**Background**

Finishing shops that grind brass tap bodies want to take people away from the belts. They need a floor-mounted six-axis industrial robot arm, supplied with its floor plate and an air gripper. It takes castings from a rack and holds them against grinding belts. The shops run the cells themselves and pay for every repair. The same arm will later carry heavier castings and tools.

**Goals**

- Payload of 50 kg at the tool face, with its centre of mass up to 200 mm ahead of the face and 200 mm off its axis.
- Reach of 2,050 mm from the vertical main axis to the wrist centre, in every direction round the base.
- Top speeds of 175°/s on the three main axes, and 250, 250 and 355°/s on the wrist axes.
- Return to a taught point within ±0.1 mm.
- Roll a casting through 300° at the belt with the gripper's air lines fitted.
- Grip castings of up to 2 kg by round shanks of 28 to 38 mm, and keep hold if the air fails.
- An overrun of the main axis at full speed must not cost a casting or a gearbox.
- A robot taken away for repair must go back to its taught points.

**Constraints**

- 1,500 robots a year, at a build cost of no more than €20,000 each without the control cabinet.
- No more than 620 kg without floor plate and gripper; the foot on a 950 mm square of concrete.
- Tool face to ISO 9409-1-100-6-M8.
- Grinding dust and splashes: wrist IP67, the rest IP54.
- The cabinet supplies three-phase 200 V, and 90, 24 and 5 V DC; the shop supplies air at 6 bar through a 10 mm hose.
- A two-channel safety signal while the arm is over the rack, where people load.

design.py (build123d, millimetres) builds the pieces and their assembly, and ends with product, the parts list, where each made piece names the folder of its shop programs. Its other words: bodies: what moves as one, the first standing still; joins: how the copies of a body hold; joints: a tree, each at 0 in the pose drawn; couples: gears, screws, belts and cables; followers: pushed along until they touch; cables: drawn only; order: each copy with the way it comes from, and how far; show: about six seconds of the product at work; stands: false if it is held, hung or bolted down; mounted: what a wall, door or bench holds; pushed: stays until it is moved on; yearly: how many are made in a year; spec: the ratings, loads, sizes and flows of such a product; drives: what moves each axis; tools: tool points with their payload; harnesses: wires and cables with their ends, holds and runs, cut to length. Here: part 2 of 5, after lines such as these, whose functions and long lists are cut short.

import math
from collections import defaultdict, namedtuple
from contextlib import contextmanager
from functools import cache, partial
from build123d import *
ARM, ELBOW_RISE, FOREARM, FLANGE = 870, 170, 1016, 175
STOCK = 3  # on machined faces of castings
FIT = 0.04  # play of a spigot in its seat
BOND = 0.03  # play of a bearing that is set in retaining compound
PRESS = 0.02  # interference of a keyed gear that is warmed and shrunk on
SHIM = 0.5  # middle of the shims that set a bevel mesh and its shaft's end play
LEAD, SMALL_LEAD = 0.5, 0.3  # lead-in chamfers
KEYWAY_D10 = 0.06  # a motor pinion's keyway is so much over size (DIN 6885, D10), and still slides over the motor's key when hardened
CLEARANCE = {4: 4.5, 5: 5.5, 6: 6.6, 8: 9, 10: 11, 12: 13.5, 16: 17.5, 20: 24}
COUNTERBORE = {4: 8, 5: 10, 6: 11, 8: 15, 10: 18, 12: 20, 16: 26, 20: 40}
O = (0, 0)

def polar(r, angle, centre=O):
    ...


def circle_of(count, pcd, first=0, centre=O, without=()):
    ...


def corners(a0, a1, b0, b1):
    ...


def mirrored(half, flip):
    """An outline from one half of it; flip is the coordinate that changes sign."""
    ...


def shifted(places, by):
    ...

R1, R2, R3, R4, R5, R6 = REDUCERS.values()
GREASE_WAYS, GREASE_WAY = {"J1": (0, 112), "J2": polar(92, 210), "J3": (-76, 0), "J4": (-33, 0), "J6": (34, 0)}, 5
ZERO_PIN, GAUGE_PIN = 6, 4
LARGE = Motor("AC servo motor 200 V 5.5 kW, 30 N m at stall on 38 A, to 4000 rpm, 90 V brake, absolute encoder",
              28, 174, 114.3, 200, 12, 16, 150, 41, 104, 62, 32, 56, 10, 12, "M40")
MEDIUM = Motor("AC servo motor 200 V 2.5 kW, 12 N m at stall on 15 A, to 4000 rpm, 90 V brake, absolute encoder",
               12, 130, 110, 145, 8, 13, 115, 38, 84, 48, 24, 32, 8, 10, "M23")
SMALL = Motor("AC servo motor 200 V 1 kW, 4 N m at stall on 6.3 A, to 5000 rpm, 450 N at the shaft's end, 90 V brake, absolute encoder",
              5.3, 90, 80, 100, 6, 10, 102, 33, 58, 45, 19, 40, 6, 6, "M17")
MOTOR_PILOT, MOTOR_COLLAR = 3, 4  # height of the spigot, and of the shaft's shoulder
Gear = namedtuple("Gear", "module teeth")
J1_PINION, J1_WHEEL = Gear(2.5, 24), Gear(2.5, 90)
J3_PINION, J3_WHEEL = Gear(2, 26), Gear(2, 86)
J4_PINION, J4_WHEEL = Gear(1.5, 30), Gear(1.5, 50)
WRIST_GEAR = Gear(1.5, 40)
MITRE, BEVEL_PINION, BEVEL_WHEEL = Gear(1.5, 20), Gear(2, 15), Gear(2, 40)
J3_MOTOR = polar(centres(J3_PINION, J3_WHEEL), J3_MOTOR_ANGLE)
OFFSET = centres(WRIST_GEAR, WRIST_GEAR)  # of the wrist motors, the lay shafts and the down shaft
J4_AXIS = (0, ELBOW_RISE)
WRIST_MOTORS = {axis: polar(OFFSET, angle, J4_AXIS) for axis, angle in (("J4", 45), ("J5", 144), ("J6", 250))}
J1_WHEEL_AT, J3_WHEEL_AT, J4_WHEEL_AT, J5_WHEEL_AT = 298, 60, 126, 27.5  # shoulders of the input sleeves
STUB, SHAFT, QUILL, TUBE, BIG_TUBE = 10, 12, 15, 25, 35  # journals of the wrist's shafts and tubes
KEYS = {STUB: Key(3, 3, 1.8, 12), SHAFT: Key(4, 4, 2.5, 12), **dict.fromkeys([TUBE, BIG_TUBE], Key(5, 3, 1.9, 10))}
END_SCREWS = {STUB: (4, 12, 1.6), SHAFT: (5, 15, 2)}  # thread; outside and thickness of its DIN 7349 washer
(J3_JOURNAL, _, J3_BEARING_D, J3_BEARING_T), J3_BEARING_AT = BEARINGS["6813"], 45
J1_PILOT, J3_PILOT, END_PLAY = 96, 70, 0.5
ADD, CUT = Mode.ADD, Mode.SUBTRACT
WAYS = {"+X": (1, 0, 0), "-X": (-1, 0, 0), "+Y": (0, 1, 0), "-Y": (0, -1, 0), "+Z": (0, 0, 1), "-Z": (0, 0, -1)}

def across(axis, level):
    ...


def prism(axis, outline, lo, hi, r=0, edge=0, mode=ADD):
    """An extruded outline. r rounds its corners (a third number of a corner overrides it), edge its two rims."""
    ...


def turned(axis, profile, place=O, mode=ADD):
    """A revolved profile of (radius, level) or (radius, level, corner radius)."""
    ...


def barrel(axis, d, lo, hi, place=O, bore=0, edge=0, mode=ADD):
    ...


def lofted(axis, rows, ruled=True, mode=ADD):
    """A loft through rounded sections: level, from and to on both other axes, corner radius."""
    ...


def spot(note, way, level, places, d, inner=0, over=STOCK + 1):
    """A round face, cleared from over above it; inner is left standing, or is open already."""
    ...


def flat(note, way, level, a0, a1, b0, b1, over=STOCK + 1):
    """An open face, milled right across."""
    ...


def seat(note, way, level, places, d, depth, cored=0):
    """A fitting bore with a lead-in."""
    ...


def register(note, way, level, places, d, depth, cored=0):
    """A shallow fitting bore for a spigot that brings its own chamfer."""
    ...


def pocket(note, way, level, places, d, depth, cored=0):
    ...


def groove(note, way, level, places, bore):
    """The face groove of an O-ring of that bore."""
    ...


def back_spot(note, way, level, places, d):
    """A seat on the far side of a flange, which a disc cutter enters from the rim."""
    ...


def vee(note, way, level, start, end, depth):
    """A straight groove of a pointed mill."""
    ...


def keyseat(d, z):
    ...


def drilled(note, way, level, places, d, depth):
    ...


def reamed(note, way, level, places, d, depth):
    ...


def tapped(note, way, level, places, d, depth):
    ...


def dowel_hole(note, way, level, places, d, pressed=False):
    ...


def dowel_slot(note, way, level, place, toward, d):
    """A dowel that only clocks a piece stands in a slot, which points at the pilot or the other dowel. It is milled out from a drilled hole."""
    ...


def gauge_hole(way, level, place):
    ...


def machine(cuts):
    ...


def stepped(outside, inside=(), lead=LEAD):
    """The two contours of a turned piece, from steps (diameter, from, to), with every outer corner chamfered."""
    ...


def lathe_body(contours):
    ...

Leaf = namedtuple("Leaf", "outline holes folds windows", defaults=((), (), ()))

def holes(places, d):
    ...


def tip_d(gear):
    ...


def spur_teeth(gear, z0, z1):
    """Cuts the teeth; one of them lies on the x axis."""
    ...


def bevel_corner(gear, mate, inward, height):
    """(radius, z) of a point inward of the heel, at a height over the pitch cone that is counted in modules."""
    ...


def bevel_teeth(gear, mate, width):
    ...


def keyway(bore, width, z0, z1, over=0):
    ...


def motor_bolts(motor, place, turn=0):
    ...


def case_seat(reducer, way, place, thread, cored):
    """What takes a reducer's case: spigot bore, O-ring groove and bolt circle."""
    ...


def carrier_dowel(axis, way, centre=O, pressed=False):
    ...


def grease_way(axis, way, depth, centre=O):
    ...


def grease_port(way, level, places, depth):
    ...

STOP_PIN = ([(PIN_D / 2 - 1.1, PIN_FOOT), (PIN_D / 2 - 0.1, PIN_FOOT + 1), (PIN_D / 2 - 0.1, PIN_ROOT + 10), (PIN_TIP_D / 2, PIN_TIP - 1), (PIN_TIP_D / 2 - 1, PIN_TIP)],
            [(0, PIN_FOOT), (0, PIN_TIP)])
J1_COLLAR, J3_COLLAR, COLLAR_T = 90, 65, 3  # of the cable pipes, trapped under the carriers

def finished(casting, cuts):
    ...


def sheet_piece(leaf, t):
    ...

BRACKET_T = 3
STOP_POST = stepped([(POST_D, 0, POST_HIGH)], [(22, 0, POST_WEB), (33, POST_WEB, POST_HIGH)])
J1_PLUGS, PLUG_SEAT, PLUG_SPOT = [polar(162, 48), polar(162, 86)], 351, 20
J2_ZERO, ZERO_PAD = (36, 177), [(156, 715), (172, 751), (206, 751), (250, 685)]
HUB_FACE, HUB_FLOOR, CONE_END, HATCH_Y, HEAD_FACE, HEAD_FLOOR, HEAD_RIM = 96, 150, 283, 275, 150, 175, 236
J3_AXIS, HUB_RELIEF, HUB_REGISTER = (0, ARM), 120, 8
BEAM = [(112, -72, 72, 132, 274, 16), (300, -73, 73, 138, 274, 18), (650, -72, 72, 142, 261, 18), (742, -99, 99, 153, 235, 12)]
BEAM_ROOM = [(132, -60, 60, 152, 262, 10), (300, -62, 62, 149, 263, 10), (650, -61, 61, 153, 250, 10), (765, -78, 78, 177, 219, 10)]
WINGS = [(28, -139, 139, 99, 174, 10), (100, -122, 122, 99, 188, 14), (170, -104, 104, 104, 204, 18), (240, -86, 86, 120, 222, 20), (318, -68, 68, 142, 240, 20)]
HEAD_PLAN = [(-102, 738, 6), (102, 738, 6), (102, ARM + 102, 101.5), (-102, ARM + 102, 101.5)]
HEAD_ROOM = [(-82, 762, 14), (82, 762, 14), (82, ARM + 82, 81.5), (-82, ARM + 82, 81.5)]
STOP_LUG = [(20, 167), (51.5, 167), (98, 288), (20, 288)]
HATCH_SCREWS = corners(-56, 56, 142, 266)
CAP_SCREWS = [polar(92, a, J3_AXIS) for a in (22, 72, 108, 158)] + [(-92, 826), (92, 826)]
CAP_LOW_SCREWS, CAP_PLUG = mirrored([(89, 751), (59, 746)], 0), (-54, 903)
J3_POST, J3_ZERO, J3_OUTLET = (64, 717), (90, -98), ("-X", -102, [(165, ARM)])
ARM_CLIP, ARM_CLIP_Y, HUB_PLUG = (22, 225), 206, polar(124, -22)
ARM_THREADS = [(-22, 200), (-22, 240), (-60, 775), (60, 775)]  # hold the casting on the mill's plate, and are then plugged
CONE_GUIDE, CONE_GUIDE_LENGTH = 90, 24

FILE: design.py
ARM_CUTS = [
    tapped("fixture threads", "-Y", 106, ARM_THREADS[:2], 8, 52),
    tapped("fixture threads", "-Y", HEAD_FACE, ARM_THREADS[2:], 8, 32),
    spot("hub face", "-Y", HUB_FACE, [O], 292, R2.carrier, over=STOCK),
    register("J2 carrier seat", "-Y", R2.out - HUB_REGISTER, [O], R2.carrier, HUB_REGISTER, R2.carrier - 2 * STOCK),
    spot("its floor", "-Y", R2.out, [O], R2.carrier - 2 * STOCK, HUB_RELIEF - 6, over=STOCK),
    drilled("small hub bolts", "-Y", R2.out, R2.out_bolts[10], CLEARANCE[10], 28),
    drilled("large hub bolts", "-Y", R2.out, R2.out_bolts[16], CLEARANCE[16], 28),
    carrier_dowel("J2", "-Y"),
    reamed("J2 mastering hole", "-Y", 64, [J2_ZERO], ZERO_PIN, 12),
    spot("head face", "-Y", HEAD_FACE, [J3_AXIS], 200, 156, over=STOCK),
    seat("J3 carrier seat", "-Y", HEAD_FACE, [J3_AXIS], R3.carrier, R3.out - HEAD_FACE, 54),
    pocket("pipe collar", "-Y", R3.out, [J3_AXIS], J3_COLLAR + 2, COLLAR_T + 0.2, 54),
    drilled("head bolts", "-Y", R3.out, shifted(R3.out_bolts[10], J3_AXIS), CLEARANCE[10], 23),
    carrier_dowel("J3", "-Y", J3_AXIS),
    grease_way("J3", "-Y", 11, J3_AXIS),
    *grease_port(*J3_OUTLET, 28),
    reamed("J3 mastering hole", "-Y", HEAD_FACE + 2, shifted([J3_ZERO], J3_AXIS), ZERO_PIN, 12),
    spot("stop post seat", "-Y", HEAD_FACE - 3, [J3_POST], 58, over=STOCK),
    tapped("stop post bolt", "-Y", HEAD_FACE - 3, [J3_POST], 20, 34),
    spot("small hub bolt seats", "+Y", HUB_FLOOR, R2.out_bolts[10], COUNTERBORE[10]),
    spot("large hub bolt seats", "+Y", HUB_FLOOR, R2.out_bolts[16], COUNTERBORE[16]),
    spot("grease plug seat", "+Y", HUB_FLOOR, [GREASE_WAYS["J2"]], COUNTERBORE[10]),
    *grease_port("+Y", HUB_FLOOR, [GREASE_WAYS["J2"]], 26),
    spot("head bolt seats", "+Y", HEAD_FLOOR, shifted(R3.out_bolts[10], J3_AXIS), COUNTERBORE[10]),
    spot("end of the cable cone", "+Y", CONE_END, [O], 112, 80),
    seat("cable guide seat", "+Y", CONE_END, [O], CONE_GUIDE, CONE_GUIDE_LENGTH, 86),
    flat("hatch face", "+Y", HATCH_Y, -70, 70, 128, 280),
    tapped("hatch screws", "+Y", HATCH_Y, HATCH_SCREWS, 6, 11),
    flat("cap face", "+Y", HEAD_RIM, -106, 106, 734, ARM + 106, over=6),
    tapped("cap screws", "+Y", HEAD_RIM, CAP_SCREWS + CAP_LOW_SCREWS, 6, 14),
    spot("clip seat", "+Y", ARM_CLIP_Y, [ARM_CLIP], 30),
    tapped("clip screw", "+Y", ARM_CLIP_Y, [ARM_CLIP], 6, 13),
    spot("lifting boss", "+Y", 186, [HUB_PLUG], 30),
    tapped("lifting thread", "+Y", 186, [HUB_PLUG], 8, 16),
]


@cache
def cast_lower_arm():
    with BuildPart() as arm:
        turned("Y", [(0, HUB_FACE - STOCK), (143, HUB_FACE - STOCK), (141, 166, 8), (0, 166)])
        lofted("Z", WINGS, ruled=False)
        lofted("Z", BEAM)
        turned("Y", [(0, HUB_FLOOR + 2), (117, HUB_FLOOR + 2, 5), (124, 290), (0, 290)], mode=CUT)
        turned("Y", [(0, 140), (61, 140), (54, CONE_END + STOCK), (0, CONE_END + STOCK)])
        prism("Z", corners(-38, 38, 140, 270), 0, 130, r=10)
        prism("Y", [polar(50, -30), polar(124, -25.5), polar(124, -18.5), polar(50, -14)], 145, 184, edge=3)
        barrel("Y", 24, 145, 186 + STOCK, HUB_PLUG)
        prism("Y", STOP_LUG, 64, 160, r=8, edge=4)
        prism("Y", corners(-66, 66, 132, 276), 258, HATCH_Y + STOCK, r=8)
        prism("Y", HEAD_PLAN, HEAD_FACE + 2, HEAD_RIM + STOCK)
        barrel("Y", 194, HEAD_FACE - STOCK, 160, J3_AXIS)
        # cable way and seats
        lofted("Z", BEAM_ROOM, mode=CUT)
        prism("Y", HEAD_ROOM, HEAD_FLOOR + 2, 250, mode=CUT)
        prism("Y", corners(-44, 44, 154, 254), 240, 290, r=14, mode=CUT)
        prism("Y", corners(-56, 56, 150, 250), 134, 160, r=12, edge=6, mode=CUT)
        prism("Z", corners(-27, 27, 153, 259), 0, 140, r=10, mode=CUT)
        barrel("Y", 86, 148, 300, edge=10, mode=CUT)
        barrel("Y", R2.carrier - 2 * STOCK, 85, R2.out - STOCK, mode=CUT)
        barrel("Y", R2.carrier + 4, 85, R2.out - HUB_REGISTER, mode=CUT)
        barrel("Y", HUB_RELIEF, 100, R2.out + 2, mode=CUT)
        barrel("Y", R3.carrier - 2 * STOCK, 140, R3.out - STOCK, J3_AXIS, mode=CUT)
        turned("Y", [(0, 140), (29, 140), (29, 168, 10), (40, 180), (0, 180)], J3_AXIS, mode=CUT)
        barrel("Y", 24, 130, ARM_CLIP_Y + STOCK, ARM_CLIP)
        barrel("Y", 50, HEAD_FACE - 3 - STOCK, 194, J3_POST)
    return arm.part


def make_lower_arm():
    return finished(cast_lower_arm(), ARM_CUTS)


HATCH = Leaf(mirrored([(61, 133), (65, 137), (65, 271), (61, 275)], 0), holes(HATCH_SCREWS, CLEARANCE[6]))


def make_arm_hatch():
    return sheet_piece(HATCH, BRACKET_T)


CAP_RIM, CAP_HIGH, CAP_SPOT = 5, 14, 1.5
CAP_SEAT, CAP_LOW_SEAT = HEAD_RIM + CAP_HIGH - CAP_SPOT, HEAD_RIM + CAP_RIM - CAP_SPOT  # the heads bear on spot faces, under the cast skin
CAP_CUTS = [flat("joint face", "-Y", HEAD_RIM, -106, 106, 734, ARM + 106),
            drilled("screws", "-Y", HEAD_RIM, CAP_SCREWS + CAP_LOW_SCREWS, CLEARANCE[6], CAP_HIGH + 1), tapped("plug", "-Y", HEAD_RIM + 7, [CAP_PLUG], 10, 11),
            spot("screw seats", "+Y", CAP_SEAT, CAP_SCREWS, COUNTERBORE[6]), spot("low screw seats", "+Y", CAP_LOW_SEAT, CAP_LOW_SCREWS, COUNTERBORE[6]),
            spot("plug seat", "+Y", CAP_SEAT, [CAP_PLUG], PLUG_SPOT)]


@cache
def cast_arm_cap():
    with BuildPart() as cap:
        lofted("Z", [(752, -60, 60, HEAD_RIM - 2, HEAD_RIM + 6, 1), (816, -104, 104, HEAD_RIM - 2, HEAD_RIM + CAP_HIGH, 1),
                     (ARM + 110, -104, 104, HEAD_RIM - 2, HEAD_RIM + CAP_HIGH, 1)])
        prism("Y", corners(-110, 110, 730, ARM + 112), HEAD_RIM - STOCK, HEAD_RIM + CAP_RIM)
        prism("Y", HEAD_PLAN, 220, 260, mode=Mode.INTERSECT)
        prism("Y", [(-80, 812, 14), (80, 812, 14), (80, ARM + 80, 79), (-80, ARM + 80, 79)], 220, HEAD_RIM + 7, edge=4, mode=CUT)
    return cap.part


def make_arm_cap():
    return finished(cast_arm_cap(), CAP_CUTS)


# ================================================================ elbow housing
J3_MOTOR_Y, ELBOW_SIDE, LOBE_Y, STOP_Y, WRIST_MOTOR_X, ELBOW_TOP = 22, 30, 80, 132, 63, 266
LOBE = [(0, -124), (252, -82), (258, -58), (218, 30), (218, 72), (0, 72)]
LOBE_ROOM = [(20, -96), (172, -80), (172, 50), (20, 50)]
LOBE_POCKET = [(186, -80), (242, -72), (245, -60), (206, 28), (206, 60), (186, 60)]
GEAR_CASE = [(68, -102, 102, 60, 260, 22), (112, -102, 102, 60, 260, 22), (140, -93, 93, 77, 262, 84), (R4.seat + STOCK, -91, 91, 79, 261, 90)]
GEAR_ROOM = [(80, -90, 90, 73, 249, 55), (122, -87, 87, 76, 249, 58), (143, -74, 74, 96, 244, 70)]
CHEEK = [(80, 259), (-90, 259), (-134, 227), (-92, 153), (-126, 122), (-96, 62), (80, 62)]
ELBOW_STOP = [(126, 120), (100, 94), (122, 56), (168, 76), (164, 112)]
VALVE_SCREWS, BOOM_SCREWS, SUPPORT_SCREWS = [(200, -40), (200, 0)], [(76, -40), (102, -40)], [(-18, -68), (18, -68)]
ELBOW_PLUG, LIFTING_EYE, LIFTING_TOP = (122, 192), (90, 78), 284
J3_PLUGS, LOBE_PLUG, LOBE_THREAD = [(154, 31), (154, -51)], (142, -25), (247, -66)
PAD, PAD_Y = (34, 20, 6), STOP_Y - 10  # rubber on the stop's two faces
J3_SEAL, J3_SEAL_AT, J3_NOSE, J3_CUFF = (55, 70, 8), 25, 23, 70  # the seal lies in a boss round the cable pipe, whose collar takes the boot
WRIST_MOTOR_BOLTS = [p for place in WRIST_MOTORS.values() for p in motor_bolts(SMALL, place)]
INNER_MOTOR_BOLTS = [p for p in WRIST_MOTOR_BOLTS if math.dist(p, J4_AXIS) < 20]
EQUIPMENT_THREADS = [(-60, 235), (45, 235), (45, 190)]
ELBOW_CUTS = [
    tapped("equipment threads", "+Y", 103, EQUIPMENT_THREADS, 8, 17),
    spot("J3 reducer face", "+Y", R3.seat, [O], 262, 180, over=9),
    *case_seat(R3, "+Y", O, 17, 186),
    spot("bearing boss", "+Y", J3_BEARING_AT, [O], 112, 56),
    seat("centre gear bearing seat", "+Y", J3_BEARING_AT, [O], J3_BEARING_D, J3_BEARING_T + END_PLAY, 56),
    pocket("room for its inner ring", "+Y", J3_BEARING_AT - J3_BEARING_T, [O], 79, J3_BEARING_AT - J3_BEARING_T - J3_SEAL_AT - J3_SEAL[2], 56),
    seat("pipe seal seat", "+Y", J3_SEAL_AT + J3_SEAL[2], [O], *J3_SEAL[1:], 56),
    spot("stop face", "+Y", STOP_Y, [(136, 90)], 84),
    spot("valve and plug seats", "+Y", LOBE_Y + 2, VALVE_SCREWS + J3_PLUGS, 26),
    tapped("J3 grease plugs", "+Y", LOBE_Y + 2, J3_PLUGS, 10, 15),
    tapped("valve screws", "+Y", LOBE_Y + 2, VALVE_SCREWS, 5, 15),
    tapped("vent plug", "+Y", LOBE_Y, [LOBE_PLUG], 6, 12),
    tapped("spare thread", "+Y", LOBE_Y, [LOBE_THREAD], 6, 6),
    reamed("J3 mastering hole", "+Y", LOBE_Y, [J3_ZERO], ZERO_PIN, 50),
    spot("grease plug seat", "+Y", 108, [ELBOW_PLUG], 26),
    tapped("grease plug", "+Y", 108, [ELBOW_PLUG], 10, 26),
    spot("J3 motor face", "-Y", J3_MOTOR_Y, [J3_MOTOR], 130, 55),
    spot("J3 motor and support feet", "-Y", J3_MOTOR_Y, motor_bolts(MEDIUM, J3_MOTOR) + SUPPORT_SCREWS, 26),
    seat("J3 motor seat", "-Y", J3_MOTOR_Y, [J3_MOTOR], MEDIUM.spigot, MOTOR_PILOT + 1, 55),
    groove("J3 motor O-ring", "-Y", J3_MOTOR_Y, [J3_MOTOR], 115),
    tapped("J3 motor screws", "-Y", J3_MOTOR_Y, motor_bolts(MEDIUM, J3_MOTOR), 8, 14),
    tapped("support screws", "-Y", J3_MOTOR_Y, SUPPORT_SCREWS, 6, 11),
    spot("J4 reducer face", "+X", R4.seat, [J4_AXIS], 190, 125, over=14),
    *case_seat(R4, "+X", J4_AXIS, 12, 128),
    spot("wrist motor faces", "-X", WRIST_MOTOR_X, list(WRIST_MOTORS.values()), 92, 55),
    spot("wrist motor feet", "-X", WRIST_MOTOR_X, WRIST_MOTOR_BOLTS, 20),
    register("wrist motor seats", "-X", WRIST_MOTOR_X, list(WRIST_MOTORS.values()), SMALL.spigot, MOTOR_PILOT + 1, 55),
    tapped("wrist motor screws", "-X", WRIST_MOTOR_X, [p for p in WRIST_MOTOR_BOLTS if p not in INNER_MOTOR_BOLTS], 6, 12),
    tapped("inner wrist motor screws", "-X", WRIST_MOTOR_X, INNER_MOTOR_BOLTS, 6, 19),
    spot("boom seats", "+Z", ELBOW_TOP, BOOM_SCREWS, 26),
    tapped("boom screws", "+Z", ELBOW_TOP, BOOM_SCREWS, 6, 12),
    tapped("lifting thread", "+Z", LIFTING_TOP, [LIFTING_EYE], 10, 18),
    gauge_hole("+Z", 262, (147, 0)),
]


@cache
def cast_elbow_housing():
    with BuildPart() as elbow:
        lofted("X", GEAR_CASE)
        turned("Y", [(0, ELBOW_SIDE), (128, ELBOW_SIDE, 12), (128, R3.seat + STOCK), (0, R3.seat + STOCK)])
        prism("Y", LOBE, ELBOW_SIDE + 1, LOBE_Y, r=10, edge=5)
        prism("Y", CHEEK, 90, 103, r=8, edge=3)
        prism("Y", ELBOW_STOP, 70, STOP_Y + STOCK, r=6)
        prism("Y", [(69, 240), (124, 240), (110, LIFTING_TOP), (72, LIFTING_TOP)], 58, 100, r=6, edge=4)
        prism("Y", corners(100, 116, 150, 280), 85, 110, r=6, edge=5)
        barrel("Y", 22, 85, 108 + STOCK, ELBOW_PLUG)
        barrel("Y", 126, J3_MOTOR_Y - STOCK, 40, J3_MOTOR)
        turned("Y", [(0, J3_NOSE - 9), (J3_CUFF / 2, J3_NOSE - 9), (J3_CUFF / 2, J3_NOSE), (42, J3_NOSE, 3), (48, ELBOW_SIDE + 1), (0, ELBOW_SIDE + 1)])
        for place in motor_bolts(MEDIUM, J3_MOTOR) + SUPPORT_SCREWS:
            barrel("Y", 22, J3_MOTOR_Y - STOCK, 40, place)
        for place in VALVE_SCREWS + J3_PLUGS:
            barrel("Y", 20, 72, LOBE_Y + 2 + STOCK, place)
        for place in BOOM_SCREWS:
            barrel("Z", 15, 250, ELBOW_TOP + STOCK, place)
        for place in WRIST_MOTORS.values():
            barrel("X", 88, WRIST_MOTOR_X - STOCK, 75, place)
        for place in WRIST_MOTOR_BOLTS:
            barrel("X", 16, WRIST_MOTOR_X - STOCK, 75, place)
        # gear rooms
        lofted("X", GEAR_ROOM, mode=CUT)
        barrel("X", R4.spigot - 2 * STOCK, 130, 165, J4_AXIS, mode=CUT)
        barrel("X", 26, 75, 90, J4_AXIS, edge=3, mode=CUT)
        turned("Y", [(0, 10), (30, 10), (30, 42), (104, 42, 6), (104, 68, 4), (95, 72), (95, 110), (0, 110)], mode=CUT)
        prism("Y", LOBE_ROOM, 43, 71, r=16, mode=CUT)
        prism("Y", LOBE_POCKET, 20, 70, r=5, mode=CUT)
        barrel("Y", 62, 15, 50, J3_MOTOR, mode=CUT)
        for place in WRIST_MOTORS.values():
            barrel("X", 68, 55, 90, place, mode=CUT)
        barrel("Y", 106, 40, J3_BEARING_AT + STOCK, bore=60)
    return elbow.part


def make_elbow_housing():
    return finished(cast_elbow_housing(), ELBOW_CUTS)


# The support holds the cables where they leave J3; its own x and y are the elbow's x and z
SUPPORT_FOLD, SUPPORT_CLIP = -44, (21, 132)
SUPPORT = Leaf(corners(-32, 32, -80, SUPPORT_FOLD), holes(SUPPORT_SCREWS, CLEARANCE[6]), [
    ((32, SUPPORT_FOLD), (-32, SUPPORT_FOLD), 90, Leaf(corners(0, 64, 0, SUPPORT_CLIP[1] + 8), holes([(32 + SUPPORT_CLIP[0], SUPPORT_CLIP[1] - 2 * BRACKET_T)], CLEARANCE[6])))])


def make_cable_support():
    return sheet_piece(SUPPORT, BRACKET_T)


BOOM_SIDE, BOOM_CORNER, BOOM_ENDS, UNION_AT = 20, 2, (64, 690), 320
BOOM_CUTS = [drilled("fixing screws", "+Z", BOOM_SIDE / 2, [(x, 0) for x, _ in BOOM_SCREWS] + [(UNION_AT, 0)], CLEARANCE[6], BOOM_SIDE + 1),
             drilled("hose tie holes", "+Y", BOOM_SIDE / 2, [(640, 0), (668, 0)], CLEARANCE[6], BOOM_SIDE + 1)]


def make_hose_boom():
    with BuildPart() as boom:
        with BuildSketch(across("X", BOOM_ENDS[0])):
            RectangleRounded(BOOM_SIDE, BOOM_SIDE, BOOM_CORNER)
        extrude(amount=BOOM_ENDS[1] - BOOM_ENDS[0])
        chamfer(boom.faces().filter_by(Axis.X).edges(), LEAD)
        machine(BOOM_CUTS)
    return boom.part


# ================================================================ forearm (along its own z, counted from J3)
FOREARM_ROOT, FOREARM_END, FOREARM_FLANGE, ROOT_PILOT, END_PILOT = 275, 800, 13, 100, 66
ROOT_BOLTS, END_BOLTS, ROOT_DOWEL, END_DOWEL = circle_of(12, 137, 15), circle_of(8, 104, 22.5), (68, 0), (48, 0)
ADAPTER_FLOOR, J4_SEAL, J4_OUTLET = R4.out + 18, (38, 52, 7), ("-X", -75, [(0, R4.out + 6)])  # the seal runs on the drive tube
REAR_BEARING, FRONT_BEARING = 119, 777  # inner faces of the drive tube's bearings
ADAPTER = stepped([(150, R4.out - 4, FOREARM_ROOT), (ROOT_PILOT - FIT, FOREARM_ROOT, FOREARM_ROOT + 4)],
                  [(R4.carrier, R4.out - 4, R4.out), (46, R4.out, ADAPTER_FLOOR - J4_SEAL[2]), (J4_SEAL[1], ADAPTER_FLOOR - J4_SEAL[2], ADAPTER_FLOOR),
                   (95, ADAPTER_FLOOR, FOREARM_ROOT + 4)])
ADAPTER_CUTS = [tapped("forearm bolts", "+Z", FOREARM_ROOT, ROOT_BOLTS, 6, 18), dowel_hole("forearm dowel", "+Z", FOREARM_ROOT, [ROOT_DOWEL], 5, pressed=True),
                drilled("carrier bolts", "+Z", ADAPTER_FLOOR, R4.out_bolts[8], CLEARANCE[8], 19), carrier_dowel("J4", "-Z"),
                *grease_port(*J4_OUTLET, 45), grease_way("J4", "-Z", 6), gauge_hole("+Y", 75, (0, 230))]


def turned_piece(contours, cuts=()):
    with BuildPart() as piece:
        lathe_body(contours)
        machine(cuts)
    return piece.part


def make_stop_pin():
    return turned_piece(STOP_PIN)


def make_stop_post():
    return turned_piece(STOP_POST)


def make_forearm_adapter():
    return turned_piece(ADAPTER, ADAPTER_CUTS)


FOREARM_CUTS = [
    spot("root face", "-Z", FOREARM_ROOT, [O], 156, 86),
    seat("root pilot", "-Z", FOREARM_ROOT, [O], ROOT_PILOT, 5, 90),
    back_spot("root washer seats", "-Z", FOREARM_ROOT + FOREARM_FLANGE, circle_of(12, 164, 15), 40),
    drilled("root bolts", "-Z", FOREARM_ROOT, ROOT_BOLTS, CLEARANCE[6], FOREARM_FLANGE + 1),
    dowel_hole("root dowel", "-Z", FOREARM_ROOT, [ROOT_DOWEL], 5),
    spot("end face", "+Z", FOREARM_END, [O], 126, 36),
    seat("end pilot", "+Z", FOREARM_END, [O], END_PILOT, 5, 42),
    seat("bearing seat", "+Z", FOREARM_END - 5, [O], 47 + BOND, FOREARM_END - 5 - FRONT_BEARING, 42),
    back_spot("wrist washer seats", "+Z", FOREARM_END - FOREARM_FLANGE, circle_of(8, 131, 22.5), 40),
    drilled("wrist bolts", "+Z", FOREARM_END, END_BOLTS, CLEARANCE[6], FOREARM_FLANGE + 1),
    dowel_hole("wrist dowel", "+Z", FOREARM_END, [END_DOWEL], 8),
]
FOREARM_TAPER = (672, 716)  # the neck beyond it leaves room for the wrist bolts and their wrench
FLANGE_CHAMFER = 2.5  # cast on the back of both flanges; the washer seats run out into it


@cache
def cast_forearm():
    root, end, (wide, narrow) = FOREARM_ROOT + FOREARM_FLANGE + 2, FOREARM_END - FOREARM_FLANGE - 2, FOREARM_TAPER
    with BuildPart() as forearm:
        turned("Z", [(47, FOREARM_ROOT - STOCK), (75, FOREARM_ROOT - STOCK), (75, root - FLANGE_CHAMFER), (75 - FLANGE_CHAMFER, root), (61, root, 2), (61, 420),
                     (59, wide, 30), (44, narrow, 20), (44, end, 2), (59 - FLANGE_CHAMFER, end), (59, end + FLANGE_CHAMFER),
                     (59, FOREARM_END + STOCK), (21, FOREARM_END + STOCK), (21, FRONT_BEARING - 6), (36, FRONT_BEARING - 6, 6),
                     (36, narrow - 2, 20), (51, wide - 2, 30), (53, 420), (53, 300), (47, root - 6)])
        rib = prism("Y", [(40, narrow), (54, wide + 2), (58, wide + 2), (58, end + 3), (40, end + 3)], -4.5, 4.5, mode=Mode.PRIVATE)
        with PolarLocations(0, 4):
            add(rib)
    return forearm.part


def make_forearm():
    return finished(cast_forearm(), FOREARM_CUTS)


# ================================================================ wrist (counted from the wrist centre)
WRIST_BACK, WRIST_SPLIT, GEAR_FLOOR, GEAR_POCKET, COVER_Y = FOREARM_END - FOREARM, -134, -93, 67, 110
LAY = (OFFSET, 0)
WRIST_SECTION = (-41, 101, -41, 41, 20)
# Six bolts close the joint face, four round the pilot and two beyond the lay gears
NECK_PCD, NECK_GRIP, LAY_GRIP, NECK_DOWEL = 83, 48, 9, (41, -35)
NECK_BOLTS, LAY_BOLTS = circle_of(4, NECK_PCD, 45), circle_of(4, NECK_PCD, 45, LAY, without=(1, 2))
COVER_SCREWS = [(16, 21), (-38, 20), (-52, 0), (-38, -20), (16, -21)]
COVER_PLAN = [(24, 29), (-42, 28), (-62, 0), (-42, -28), (24, -29)]
# The bevel pinion and the J6 quill each run in two 6805 bearings with a spacer, shut in by a keeper ring
KEEPER_D, KEEPER_T, KEEPER_SCREWS = 56, 3, circle_of(4, 47, 45)
SPACERS = {"Bearing spacer": (TUBE, 28.5), "Quill spacer": (TUBE, 20.5), "Gear collar": (TUBE, 4.5), "Drive collar": (BIG_TUBE, 7)}  # on which tube, and how long
LAY_CARTRIDGE, QUILL_CARTRIDGE = (7 + SPACERS[name][1] + 7 for name in ("Bearing spacer", "Quill spacer"))
# A plate in the mouth of the lay gears' room carries the lay shaft's bearing. The neck only clamps it, so it lifts off and bares the shaft's end screw
LAY_PLATE_D, LAY_PLATE_T = GEAR_POCKET + 1, 8
NECK_NOSE = WRIST_SPLIT + LAY_PLATE_T
# Lip seals shut the grease off from the dry forearm: round the J6 quill, inside it, and inside the drive tube at the elbow
NECK_SEAL, QUILL_SEAL, NECK_FLOOR = (28, 40, 7), (QUILL, 24, 5), -176


def cartridge_seat(way, level, place, depth, beyond):
    inward = -sum(WAYS[way])
    floor = level + inward * KEEPER_T
    return [pocket("keeper recess", way, level, [place], KEEPER_D + 0.4, KEEPER_T, 26), seat("bearing seat", way, floor, [place], 37, depth, 26),
            pocket("shaft way", way, floor + inward * depth, [place], 34.6, beyond, 26), tapped("keeper screws", way, floor, shifted(KEEPER_SCREWS, place), 4, 11)]


NECK_CUTS = [
    spot("spigot end", "-X", WRIST_BACK - 4, [O], 124, 40),
    spot("rear face and spigot", "-X", WRIST_BACK, [O], 126, END_PILOT - FIT),
    tapped("forearm bolts", "-X", WRIST_BACK, END_BOLTS, 6, 18),
    dowel_hole("forearm dowel", "-X", WRIST_BACK, [END_DOWEL], 8, pressed=True),
    spot("housing bolt seats", "-X", WRIST_SPLIT - NECK_GRIP, NECK_BOLTS, COUNTERBORE[8], over=34),
    spot("outer bolt seats", "-X", WRIST_SPLIT - LAY_GRIP, LAY_BOLTS, COUNTERBORE[8], over=16),
    seat("seal seat", "-X", NECK_FLOOR, [O], NECK_SEAL[1], NECK_SEAL[2] + 1, 26),
    spot("nose end", "+X", NECK_NOSE, [O], 80, 24),
    spot("joint face and nose", "+X", WRIST_SPLIT, [O], 224, GEAR_POCKET - FIT, over=9),
    *cartridge_seat("+X", NECK_NOSE, O, QUILL_CARTRIDGE + SHIM, 5),
    drilled("room for the lay shaft's screw", "+X", WRIST_SPLIT, [LAY], 18, 4),
    drilled("housing bolts", "+X", WRIST_SPLIT, NECK_BOLTS, CLEARANCE[8], NECK_GRIP + 1),
    drilled("outer housing bolts", "+X", WRIST_SPLIT, LAY_BOLTS, CLEARANCE[8], LAY_GRIP + 1),
    dowel_hole("housing dowel", "+X", WRIST_SPLIT, [NECK_DOWEL], 5),
]


@cache
def cast_wrist_neck():
    with BuildPart() as neck:
        barrel("X", 118, WRIST_BACK - STOCK, -170, edge=2)
        lofted("X", [(-186, -57, 57, -57, 57, 56), (-170, -57, 66, -57, 57, 55), (-156, -50, 86, -49, 49, 40),
                     (-143, -43, 100, -42.5, 42.5, 23), (WRIST_SPLIT + STOCK, *WRIST_SECTION)], ruled=False)
        barrel("X", 72, WRIST_BACK - 4 - STOCK, NECK_NOSE + STOCK)
        turned("X", [(0, -230), (28, -230), (27, NECK_FLOOR, 2), (15, NECK_FLOOR), (15, -120), (0, -120)], mode=CUT)
    return neck.part


def make_wrist_neck():
    return finished(cast_wrist_neck(), NECK_CUTS)


WRIST_PLUG, WRIST_PLUG_Y, WRIST_WAY, HEAD_PLUG = (-113, 0), -43, (45, 26.5), (33, 0)
WRIST_CUTS = [
    flat("joint face", "-X", WRIST_SPLIT, -45, 105, -45, 45),
    seat("pilot and gear room", "-X", WRIST_SPLIT, [O], GEAR_POCKET, GEAR_FLOOR - WRIST_SPLIT),
    seat("lay plate seat", "-X", WRIST_SPLIT, [LAY], LAY_PLATE_D, LAY_PLATE_T),
    pocket("lay gear room", "-X", NECK_NOSE, [LAY], LAY_PLATE_D - 2, GEAR_FLOOR - NECK_NOSE),
    seat("J5 quill bearing seat", "-X", GEAR_FLOOR, [O], 24 + BOND, 6),
    pocket("room for its screw", "-X", GEAR_FLOOR + 6, [O], 18, 5.3),
    *cartridge_seat("-X", GEAR_FLOOR, LAY, LAY_CARTRIDGE + 2 * SHIM, 22),
    drilled("grease way to the bevel gears", "-X", GEAR_FLOOR, [WRIST_WAY], GREASE_WAY, 62),
    tapped("neck bolts", "-X", WRIST_SPLIT, NECK_BOLTS + LAY_BOLTS, 8, 20),
    dowel_hole("dowel", "-X", WRIST_SPLIT, [NECK_DOWEL], 5, pressed=True),
    spot("reducer face", "-Y", R5.seat, [O], 154, 80),
    *case_seat(R5, "-Y", O, 24, 80),
    seat("cross shaft bearing seat", "-Y", 87, [O], 22 + BOND, 6 + SHIM, 14),
    spot("grease plug seat", "-Y", WRIST_PLUG_Y, [WRIST_PLUG], 20),
    tapped("grease plug", "-Y", WRIST_PLUG_Y, [WRIST_PLUG], 6, 12),
    flat("cover face", "+Y", COVER_Y, -66, 28, -33, 33),
    tapped("cover screws", "+Y", COVER_Y, COVER_SCREWS, 5, 11),
    gauge_hole("+Z", 75, (0, 44)),
]


@cache
def cast_wrist_housing():
    with BuildPart() as housing:
        lofted("X", [(WRIST_SPLIT - STOCK, *WRIST_SECTION), (-80, *WRIST_SECTION), (-20, 20, 98, -31, 31, 24)])
        barrel("Y", 156, -60, R5.seat - STOCK, mode=CUT)
        turned("Y", [(0, R5.seat - STOCK), (75, R5.seat - STOCK), (75, 54, 3), (57, 54, 3), (52, 80, 14), (30, 96, 8), (0, 96)])
        prism("Y", COVER_PLAN, 70, COVER_Y + STOCK, r=9)
        barrel("Y", 16, WRIST_PLUG_Y - STOCK, -35, WRIST_PLUG)
        # gear rooms
        turned("Y", [(0, 20), (44, 20), (44, 66, 10), (22, 87), (8, 87), (8, 120), (0, 120)], mode=CUT)
        barrel("X", 30, -110, -20, LAY, mode=CUT)
        for place in (O, LAY):
            barrel("X", GEAR_POCKET - 5, -145, GEAR_FLOOR - STOCK, place, mode=CUT)
    return housing.part


def make_wrist_housing():
    return finished(cast_wrist_housing(), WRIST_CUTS)


LAY_PLATE_FLOOR, LAY_PLATE_THREADS = LAY_PLATE_T - 6 - SHIM, circle_of(2, 46, 90)
LAY_PLATE = stepped([(LAY_PLATE_D - FIT, 0, LAY_PLATE_T)], [(18, 0, LAY_PLATE_FLOOR), (24 + BOND, LAY_PLATE_FLOOR, LAY_PLATE_T)], SMALL_LEAD)
LAY_PLATE_CUTS = [tapped("puller threads", "+Z", LAY_PLATE_T, LAY_PLATE_THREADS, 6, LAY_PLATE_T + 3),
                  pocket("room for the neck's nose", "+Z", LAY_PLATE_T, [(-OFFSET, 0)], GEAR_POCKET + 0.2, LAY_PLATE_T + 0.5, 50)]


def make_lay_plate():
    return turned_piece(LAY_PLATE, LAY_PLATE_CUTS)


def make_wrist_cover():
    with BuildPart() as cover:
        prism("Z", COVER_PLAN, 0, BRACKET_T, r=9)
        with Locations(*COVER_SCREWS):
            Hole(CLEARANCE[5] / 2)
    return cover.part


# The head swings on J5; the tool points along its -z.
HEAD_HUB, HEAD_WALL, HEAD_SIDE, HEAD_FOOT, HEAD_BORE = -12, -27, -87, -107, 100
DOWN = (0, -OFFSET)
HEAD_COVER_PCD = 112
HEAD_COVER_SCREWS = circle_of(6, HEAD_COVER_PCD)
FOOT_SCREWS, FOOT_DOWELS = [polar(39.5, a, DOWN) for a in (215, 270, 325)], [(-55, 0), (55, 0)]
LAST_ROOM, DOWN_BEARING, J6_INLET = -91, -55, ("-Y", -88, [(0, -70)])  # roof of the last gears, top of the down shaft's upper bearing
HEAD_WEB = mirrored([(50, -30, 0), (26, -64, 8), (26, -73, 6), (40, -92, 0)], 0)  # ties the foot to the hub, and clears the housing at both ends of J5
HEAD_CUTS = [
    flat("foot", "-Z", HEAD_FOOT, -66, 66, -110, 66),
    pocket("gear rooms", "-Z", HEAD_FOOT, [O, DOWN], GEAR_POCKET, LAST_ROOM - HEAD_FOOT),
    pocket("room for the input's screw", "-Z", LAST_ROOM, [O], 18, 4),
    seat("down shaft bearing seat", "-Z", LAST_ROOM, [DOWN], 37 + BOND, DOWN_BEARING + SHIM - LAST_ROOM, 26),
    pocket("mitre way", "-Z", DOWN_BEARING + SHIM, [DOWN], 33.5, 12, 26),
    tapped("reducer and plate screws", "-Z", HEAD_FOOT, R6.bolts + FOOT_SCREWS, 5, 11),
    dowel_hole("dowels", "-Z", HEAD_FOOT, FOOT_DOWELS, 5, pressed=True),
    spot("hub face", "+Y", HEAD_HUB, [O], 126, 20),
    seat("carrier seat", "+Y", HEAD_HUB, [O], R5.carrier, HEAD_HUB - R5.out, 20),
    drilled("carrier bolts", "+Y", R5.out, R5.out_bolts[8], CLEARANCE[8], 14),
    carrier_dowel("J5", "+Y"),
    gauge_hole("+Y", 62, (0, -102.5)),
    spot("cover face", "-Y", HEAD_SIDE, [O], 126, 85),
    seat("cover seat", "-Y", HEAD_SIDE, [O], HEAD_BORE, 5, 90),
    tapped("cover screws", "-Y", HEAD_SIDE, HEAD_COVER_SCREWS, 5, 12),
    spot("carrier bolt seats", "-Y", HEAD_WALL, R5.out_bolts[8], COUNTERBORE[8]),
    spot("J6 grease plug seat", *J6_INLET, 14),
    tapped("J6 grease plug", *J6_INLET, 6, 12),
    gauge_hole("+X", 62, (-36, 0)),
]


@cache
def cast_wrist_head():
    with BuildPart() as head:
        prism("Y", HEAD_WEB, -60, 30)
        turned("Y", [(0, HEAD_HUB + STOCK), (64, HEAD_HUB + STOCK), (75, 9), (79.5, 31), (0, 31)], mode=CUT)
        barrel("Y", 124, HEAD_SIDE - STOCK, HEAD_HUB + STOCK)
        lofted("Z", [(-100, -46, 46, -85, -45, 14), (-78, -54, 54, -85, -45, 12), (-20, -56, 56, -85, -45, 8)])
        turned("Z", [(0, HEAD_FOOT - STOCK), (62, HEAD_FOOT - STOCK), (62, -96, 3), (35, -79, 6), (0, -79)])
        turned("Z", [(0, HEAD_FOOT - STOCK), (46.5, HEAD_FOOT - STOCK), (46.5, -92, 4), (33, -78, 6), (0, -78)], DOWN)
        barrel("Y", 12, HEAD_SIDE - STOCK, -80, *J6_INLET[2])
        # gear rooms
        turned("Y", [(0, -95), (47, -95), (47, HEAD_WALL - 2, 2), (14, HEAD_WALL - 2), (14, 0), (0, 0)], mode=CUT)
        barrel("Z", 28, -115, -40, DOWN, mode=CUT)
        for place in (O, DOWN):
            barrel("Z", GEAR_POCKET - 5, -115, LAST_ROOM - STOCK, place, mode=CUT)
    return head.part


def make_wrist_head():
    return finished(cast_wrist_head(), HEAD_CUTS)


# The cross shaft's bearing slides in the cover, which two jacking screws lift off its sealant
HEAD_COVER = stepped([(36, -15, -10), (124, -10, 0), (HEAD_BORE - FIT, 0, 3)])

HEAD_COVER_CUTS = [pocket("room for the hub", "+Z", 3, [O], 40, 3), seat("bearing seat", "+Z", 0, [O], 22, 6 + SHIM),
                   pocket("room for the shaft's screw", "+Z", -6 - SHIM, [O], 16, 4.5), tapped("jacking threads", "+Z", 0, circle_of(2, HEAD_COVER_PCD, 90), 4, 12),
                   drilled("screws", "+Z", 0, HEAD_COVER_SCREWS, CLEARANCE[5], 11), tapped("grease plug", "+Z", 3, [HEAD_PLUG], 6, 15)]


def make_head_cover():
    return turned_piece(HEAD_COVER, HEAD_COVER_CUTS)


HEAD_PLATE_LOBES = [(O, 124), (DOWN, 93)]
HEAD_PLATE_CUTS = [
    seat("reducer seat", "+Z", HEAD_FOOT, [O], R6.spigot, 9.5, R6.spigot - 6),
    seat("down shaft bearing seat", "+Z", HEAD_FOOT, [DOWN], 24 + BOND, 6 + SHIM),
    drilled("screws", "+Z", HEAD_FOOT, R6.bolts + FOOT_SCREWS, CLEARANCE[5], 10),
    dowel_hole("dowel", "+Z", HEAD_FOOT, FOOT_DOWELS[:1], 5),
    *dowel_slot("dowel slot", "+Z", HEAD_FOOT, FOOT_DOWELS[1], FOOT_DOWELS[0], 5),
]


def make_head_plate():
    with BuildPart() as plate:
        with BuildSketch(across("Z", R6.seat)) as plan:
            for place, d in HEAD_PLATE_LOBES:
                with Locations(place):
                    Circle(d / 2)
        extrude(amount=HEAD_FOOT - R6.seat)
        machine(HEAD_PLATE_CUTS)
    return plate.part


J6_SEAL = (80, 95, 5)
SEAL_RING = stepped([(124, R6.rim - 7, R6.rim)], [(84, R6.rim - 7, R6.rim - 5), (J6_SEAL[1], R6.rim - 5, R6.rim)])
SEAL_RING_CUTS = [drilled("reducer screws", "+Z", R6.rim, R6.bolts, CLEARANCE[5], 8)]


def make_seal_ring():
    return turned_piece(SEAL_RING, SEAL_RING_CUTS)


# The tool face is ISO 9409-1-100-6-M8.
TOOL_BOLTS, TOOL_PIN, TOOL_PILOT = circle_of(6, 100, 30), (50, 0), 63
J6_OUTLET = ("+X", 62.5, [(0, R6.out - 5)])
TOOL_FLANGE = stepped([(125, -FLANGE, R6.out + 4)], [(TOOL_PILOT, -FLANGE, -FLANGE + 12), (24, -FLANGE + 12, R6.out), (R6.carrier, R6.out, R6.out + 4)])
TOOL_FLANGE_CUTS = [tapped("tool bolts", "-Z", -FLANGE, TOOL_BOLTS, 8, 15), dowel_hole("tool pin", "-Z", -FLANGE, [TOOL_PIN], 8, pressed=True),
                    drilled("carrier bolts", "-Z", -FLANGE + 12, R6.out_bolts[6], CLEARANCE[6], 10), carrier_dowel("J6", "+Z"),
                    *grease_port(*J6_OUTLET, 31), grease_way("J6", "+Z", 5), gauge_hole("+Y", 62.5, (0, -156))]


def make_tool_flange():
    return turned_piece(TOOL_FLANGE, TOOL_FLANGE_CUTS)


# ================================================================ gripper
GRIPPER_TOP, GRIPPER_FOOT, JAW_STROKE, JAW_BACK, JAW_ENDS = -208, -246, 10, 10, (0.5, 46)
GRIPPER_BOLTS, FINGER_SCREWS = circle_of(4, 72, 45), [(-10, -266), (10, -266)]
GRIPPER_ADAPTER = stepped([(124, GRIPPER_TOP, -FLANGE), (TOOL_PILOT - FIT, -FLANGE, -FLANGE + 5)], [(40, GRIPPER_TOP, -FLANGE + 5)])
GRIPPER_ADAPTER_CUTS = [spot("tool bolt seats", "-Z", -FLANGE - 18, TOOL_BOLTS, COUNTERBORE[8], over=15), tapped("gripper bolts", "-Z", GRIPPER_TOP, GRIPPER_BOLTS, 6, 14),
                        drilled("tool bolts", "+Z", -FLANGE, TOOL_BOLTS, CLEARANCE[8], 19), *dowel_slot("tool pin slot", "+Z", -FLANGE, TOOL_PIN, O, 8)]


def make_gripper_adapter():
    return turned_piece(GRIPPER_ADAPTER, GRIPPER_ADAPTER_CUTS)


FINGER_PLAN, FINGER_T = mirrored([(14, -432), (14, -419), (18, -416), (18, -313), (21, -310), (21, -281), (25, -278), (25, -249)], 0), 12
FINGER_GRIP, TOOTH_PITCH = (-440, -384), 6
FINGER_CUTS = [spot("screw seats", "+Y", JAW_BACK + 8, FINGER_SCREWS, COUNTERBORE[6], over=4), drilled("screws", "+Y", JAW_BACK + 8, FINGER_SCREWS, CLEARANCE[6], 9),
               vee("vee", "-Y", JAW_BACK, *[(0, z) for z in FINGER_GRIP], 4.5),
               *[vee("tooth gap", "-Y", JAW_BACK, (-24, z), (24, z), 1.6) for z in range(-428, FINGER_GRIP[1] - 4, TOOTH_PITCH)]]


def finger_blank():
    with BuildPart() as finger:
        prism("Y", FINGER_PLAN, JAW_BACK, JAW_BACK + FINGER_T, r=2)
    return finger.part


def make_finger():
    return finished(finger_blank(), FINGER_CUTS)


# ================================================================ gears and shafts, each along its own z
# A pinion: its teeth, its motor, its hub's diameter, and, counted from the motor's flange, where the teeth lie and the face that its retainer clamps.
Pinion = namedtuple("Pinion", "gear motor hub start end face")
PINIONS = {"J1": Pinion(J1_PINION, LARGE, 50, 39, 61, 61), "J3": Pinion(J3_PINION, MEDIUM, 44, 23, 39, 39), "J4": Pinion(J4_PINION, SMALL, 38, 42, 54, 42),
           "J5": Pinion(WRIST_GEAR, SMALL, 32, 18, 30, 42), "J6": Pinion(WRIST_GEAR, SMALL, 32, 30, 42, 42)}
# A spur gear: teeth, where they lie, turned steps outside and inside, the width of its keyway, its holes, its chamfers, how much its keyway is over size.
Spur = namedtuple("Spur", "gear teeth_at outside inside key cuts lead key_over", defaults=(0, (), LEAD, 0))
WHEEL_SCREWS = {"J1": (6, circle_of(6, 112)), "J3": (6, circle_of(6, 86)), "J4": (4, circle_of(6, 56))}
WHEEL_WEB, J4_GEAR_WEB, J4_GEAR_LENGTH, GEAR_WIDTH, SHAFT_GEAR_LENGTH = 7, 15.5, 20, 10, 14
TUBE_GEAR_LENGTH, DRIVE_GEAR_LENGTH, TUBE_KEY_AT, SHAFT_KEY_AT = 13, 11, 5.5, 7.5
GEAR_COLLAR, DRIVE_COLLAR = (SPACERS[name][1] for name in ("Gear collar", "Drive collar"))  # between a shrunk-on gear and its bearing's inner ring
J4_GEAR_LIP = J4_WHEEL_AT - REAR_BEARING + 7  # it shuts the drive tube's rear bearing in against the reducer's input


def motor_pinion(p):
    outside = [(p.hub, MOTOR_COLLAR, p.start), (tip_d(p.gear), p.start, p.end)] + [(p.hub, p.end, p.face)] * (p.face > p.end)
    inside = [(p.motor.shaft, MOTOR_COLLAR, p.face)] + [(p.motor.shaft + 9, p.face, p.end)] * (p.face < p.end)
    return Spur(p.gear, (p.start, p.end), outside, inside, p.motor.key, key_over=KEYWAY_D10)


def centre_gear(axis, gear, width, bore, dish):
    return Spur(gear, (0, width), [(tip_d(gear), 0, width)], [(bore, 0, WHEEL_WEB), (dish, WHEEL_WEB, width)],
                cuts=[drilled("sleeve screws", "+Z", WHEEL_WEB, WHEEL_SCREWS[axis][1], CLEARANCE[6], WHEEL_WEB + 1)])


def gear_for_tube(bore, length, cuts=()):
    teeth = (length - GEAR_WIDTH, length)
    return Spur(WRIST_GEAR, teeth, [(bore + 11, 0, teeth[0]), (tip_d(WRIST_GEAR), *teeth)], [(bore - PRESS, 0, length)], KEYS[bore].width, cuts)


def gear_for_shaft(length):
    return Spur(WRIST_GEAR, (0, GEAR_WIDTH), [(tip_d(WRIST_GEAR), 0, GEAR_WIDTH), (22, GEAR_WIDTH, length - 1), (15.5, length - 1, length)],
                [(SHAFT, 0, length)], KEYS[SHAFT].width, lead=SMALL_LEAD)


SPURS = {
    **{f"{axis} pinion": motor_pinion(p) for axis, p in PINIONS.items()},
    "J1 centre gear": centre_gear("J1", J1_WHEEL, 20, J1_PILOT, 196),
    "J3 centre gear": centre_gear("J3", J3_WHEEL, 14, J3_PILOT, 148),
    "J4 gear": Spur(J4_WHEEL, (GEAR_WIDTH, J4_GEAR_LENGTH), [(66, 0, GEAR_WIDTH), (tip_d(J4_WHEEL), GEAR_WIDTH, J4_GEAR_LENGTH)],
                    [(47, 0, J4_GEAR_LIP), (43, J4_GEAR_LIP, J4_GEAR_LENGTH)],
                    cuts=[spot("screw seats", "+Z", J4_GEAR_WEB, WHEEL_SCREWS["J4"][1], COUNTERBORE[4], over=J4_GEAR_LENGTH - J4_GEAR_WEB),
                          drilled("sleeve screws", "+Z", J4_GEAR_WEB, WHEEL_SCREWS["J4"][1], CLEARANCE[4], J4_GEAR_WEB + 0.5)]),
    "Drive gear": gear_for_tube(BIG_TUBE, DRIVE_GEAR_LENGTH),
    "Tube gear": gear_for_tube(TUBE, TUBE_GEAR_LENGTH, [tapped("puller threads", "+Z", TUBE_GEAR_LENGTH, circle_of(2, 42, 90), 5, GEAR_WIDTH + 2)]),
    "Shaft gear": gear_for_shaft(SHAFT_GEAR_LENGTH),
}


def spur_gear(name):
    spur = SPURS[name]
    with BuildPart() as gear:
        lathe_body(stepped(spur.outside, spur.inside, spur.lead))
        if spur.key:
            keyway(spur.inside[0][0], spur.key, *spur.inside[0][1:], spur.key_over)
        machine(spur.cuts)
        spur_teeth(spur.gear, *spur.teeth_at)
    return gear.part


def make_j1_pinion():
    return spur_gear("J1 pinion")


def make_j3_pinion():
    return spur_gear("J3 pinion")


def make_j4_pinion():
    return spur_gear("J4 pinion")


def make_j5_pinion():
    return spur_gear("J5 pinion")


def make_j6_pinion():
    return spur_gear("J6 pinion")


def make_j1_centre_gear():
    return spur_gear("J1 centre gear")


def make_j3_centre_gear():
    return spur_gear("J3 centre gear")


def make_j4_gear():
    return spur_gear("J4 gear")


def make_drive_gear():
    return spur_gear("Drive gear")


def make_tube_gear():
    return spur_gear("Tube gear")


def make_shaft_gear():
    return spur_gear("Shaft gear")


# A retainer's stem stops short of the motor's shaft, so its screw clamps the pinion against the shaft's shoulder.
RETAINERS, RETAINER_GAP, RETAINER_T = {LARGE: "J1 retainer", MEDIUM: "J3 retainer", SMALL: "Wrist retainer"}, 0.5, 3


def retainer(axis):
    motor, face = PINIONS[axis].motor, PINIONS[axis].face
    ends = (motor.reach + RETAINER_GAP, face + RETAINER_T)
    outside, _ = stepped([(motor.shaft - 0.2, ends[0], face), (motor.shaft + 8, face, ends[1])], lead=SMALL_LEAD)
    return outside, [(CLEARANCE[motor.end_screw] / 2, z) for z in ends]


def make_j1_retainer():
    return turned_piece(retainer("J1"))


def make_j3_retainer():
    return turned_piece(retainer("J3"))


def make_wrist_retainer():
    return turned_piece(retainer("J4"))


# The J5 pair runs at 7.2 m/s, and comes from a gear maker as a matched set. Its curved, generated and ground teeth are drawn straight
Bevel = namedtuple("Bevel", "gear mate width outside inside keyed cuts grooves", defaults=((), (), ()))
MITRE_BACK, MITRE_FACE, LAY_TUBE_END, LAY_SHOULDER, LAY_NEEDLE = -27, -12, -111, -47, -45
NEEDLE, NEEDLE_LENGTH, CLIP_GROOVE, CLIP_SLOT, CLIP_T = 16, 10, 23.9, 1.3, 1.2  # HK 1210; DIN 471 for a shaft of 25
MITRE_KEY_AT, LAY_BEARING, NEEDLE_SEAT = (MITRE_BACK + MITRE_FACE) / 2, LAY_SHOULDER - LAY_CARTRIDGE, (NEEDLE, LAY_NEEDLE - NEEDLE_LENGTH - 1, LAY_NEEDLE)


def crown(gear, mate, width):
    """The toothed rim: root and tip at the heel, tip and root at the toe."""
    return [bevel_corner(gear, mate, inward, height) for inward, height in ((0, -1.6), (0, 1), (width, 1), (width, -1.6))]


MITRE_CROWN, PINION_CROWN, WHEEL_CROWN = crown(MITRE, MITRE, 6), crown(BEVEL_PINION, BEVEL_WHEEL, 10), crown(BEVEL_WHEEL, BEVEL_PINION, 10)
LAY_CLIP_AT, WHEEL_BACK, WHEEL_FACE = LAY_BEARING - GEAR_COLLAR - TUBE_GEAR_LENGTH, J5_WHEEL_AT + SHIM - OFFSET, -21.5
BEVELS = {
    "Bevel pinion": Bevel(BEVEL_PINION, BEVEL_WHEEL, 10,
                          [(12, LAY_TUBE_END), (12.5, LAY_TUBE_END + LEAD), (12.5, LAY_SHOULDER), (14.25, LAY_SHOULDER), (14.25, LAY_SHOULDER + 2), (12, LAY_SHOULDER + 2),
                           (12, PINION_CROWN[1][1]), *PINION_CROWN[1:3]],
                          stepped([], [(NEEDLE + 0.7, LAY_TUBE_END, NEEDLE_SEAT[1]), NEEDLE_SEAT, (14, LAY_NEEDLE, PINION_CROWN[2][1])], SMALL_LEAD)[1],
                          cuts=[keyseat(TUBE, LAY_BEARING - GEAR_COLLAR - TUBE_KEY_AT)], grooves=[(CLIP_GROOVE, LAY_CLIP_AT - CLIP_SLOT, LAY_CLIP_AT)]),
    "Bevel wheel": Bevel(BEVEL_WHEEL, BEVEL_PINION, 10, [(22, WHEEL_BACK), (22, -23), (WHEEL_CROWN[0][0], -23), *WHEEL_CROWN[:3]],
                         [*stepped([], [(TUBE - PRESS, WHEEL_BACK, WHEEL_FACE)])[1], (27, WHEEL_FACE), (27, WHEEL_CROWN[3][1]), WHEEL_CROWN[3], WHEEL_CROWN[2]],
                         (TUBE, WHEEL_BACK, WHEEL_FACE)),
}
# The mitres are stock gears, whose curved and ground teeth are drawn straight
MITRE_GEAR = Bevel(MITRE, MITRE, 6, [(6.4, MITRE_BACK), (6.4, MITRE_BACK + 1), (11, MITRE_BACK + 1), (11, MITRE_CROWN[0][1]), *MITRE_CROWN[:3], (MITRE_CROWN[3][0], MITRE_FACE)],
                   stepped([], [(STUB, MITRE_BACK, MITRE_FACE)], SMALL_LEAD)[1], (STUB, MITRE_BACK, MITRE_FACE))


def grooved(grooves):
    for root, z0, z1 in grooves:
        barrel("Z", root + 12, z0, z1, bore=root, mode=CUT)


def bevel_gear(bevel):
    with BuildPart() as gear:
        lathe_body((bevel.outside, bevel.inside))
        if bevel.keyed:
            bore, *span = bevel.keyed
            keyway(bore, KEYS[bore].width, *span)
        grooved(bevel.grooves)
        machine(bevel.cuts)
        bevel_teeth(*bevel[:3])
    return gear.part


# The tube through the forearm drives J6, the shaft in it J5. Each is located by its rear bearing and floats in the front one.
# The shaft would whirl at 6,400 rpm and the tube at 12,000; they run at 4,560 and 4,790.
# The wrist plugs onto both by splined muffs, which float between the shoulders and take up the forearm's growth.
Coupling = namedtuple("Coupling", "spline neck bore muff at")
J5_COUPLING, J6_COUPLING = Coupling(Gear(0.7, 19), 11.4, 12.5, 21, 730), Coupling(Gear(1, 32), 29, 30.2, 42, 812)
SPLINE_GAP, SPLINE_LENGTH, RUN_OUT = 1, 14, 11  # on each side of the coupling's middle
DRIVE_GEAR_AT = REAR_BEARING - 7 - DRIVE_COLLAR
TUBE_START, SHAFT_SHOULDERS, FLOAT = DRIVE_GEAR_AT - DRIVE_GEAR_LENGTH - 1, (102, 698), 1
SEAL_SLEEVE, TUBE_SEAL_FLOOR = 12, SHAFT_SHOULDERS[0] + QUILL_SEAL[2]  # the seal in the tube runs on a hardened ring, clamped between bearing and shoulder
SEAL_LAND = (J4_SEAL[0] - 0.1, ADAPTER_FLOOR - 14, ADAPTER_FLOOR + 6)  # hardened, and plunge ground within h11
REAR_GEAR, J5_QUILL_GEAR = SHAFT_SHOULDERS[0] - 6 - SHAFT_GEAR_LENGTH, FOREARM + GEAR_FLOOR - SHAFT_GEAR_LENGTH
J6_QUILL_GEAR, LAY_GEAR, LAST_GEARS = FOREARM + NECK_NOSE - KEEPER_T - SHIM, NECK_NOSE + SHAFT_GEAR_LENGTH, HEAD_FOOT + SHAFT_GEAR_LENGTH
TUBE_END, QUILL_START = J6_COUPLING.at - SPLINE_GAP, J6_COUPLING.at + SPLINE_GAP
QUILL_BEARING, QUILL_LAND, LAY_END = QUILL_START + QUILL_SEAL[2] + 1.5, FOREARM + NECK_FLOOR, NECK_NOSE - 6
QUILL_SHOULDER, QUILL_CLIP = J6_QUILL_GEAR - QUILL_CARTRIDGE, J6_QUILL_GEAR + GEAR_COLLAR + TUBE_GEAR_LENGTH
SHORT = 0.5  # a shaft ends so much inside what its screw clamps
CROSS_END, MITRE_STUB = OFFSET - MITRE_BACK + 6 - SHORT, (STUB, MITRE_BACK, MITRE_FACE - SHORT)
# A shaft: turned steps outside and inside, keyseats and end threads, hobbed teeth and where they lie, grooves.
Shaft = namedtuple("Shaft", "outside inside cuts teeth grooves", defaults=(None, ()))


def splined(coupling, side, *grooves):
    """The spline on one side of a coupling, and the neck into which its hob runs out."""
    end, neck, shoulder = (coupling.at + side * (SPLINE_GAP + z) for z in (0, SPLINE_LENGTH, SPLINE_LENGTH + RUN_OUT))
    return (coupling.spline, *sorted((end, neck))), [(coupling.neck, *sorted((neck, shoulder))), *grooves]


def end_thread(d, way, level):
    return tapped("end screw", way, level, [O], END_SCREWS[d][0], 12)


J5_TIP, J6_TIP = tip_d(J5_COUPLING.spline), tip_d(J6_COUPLING.spline)
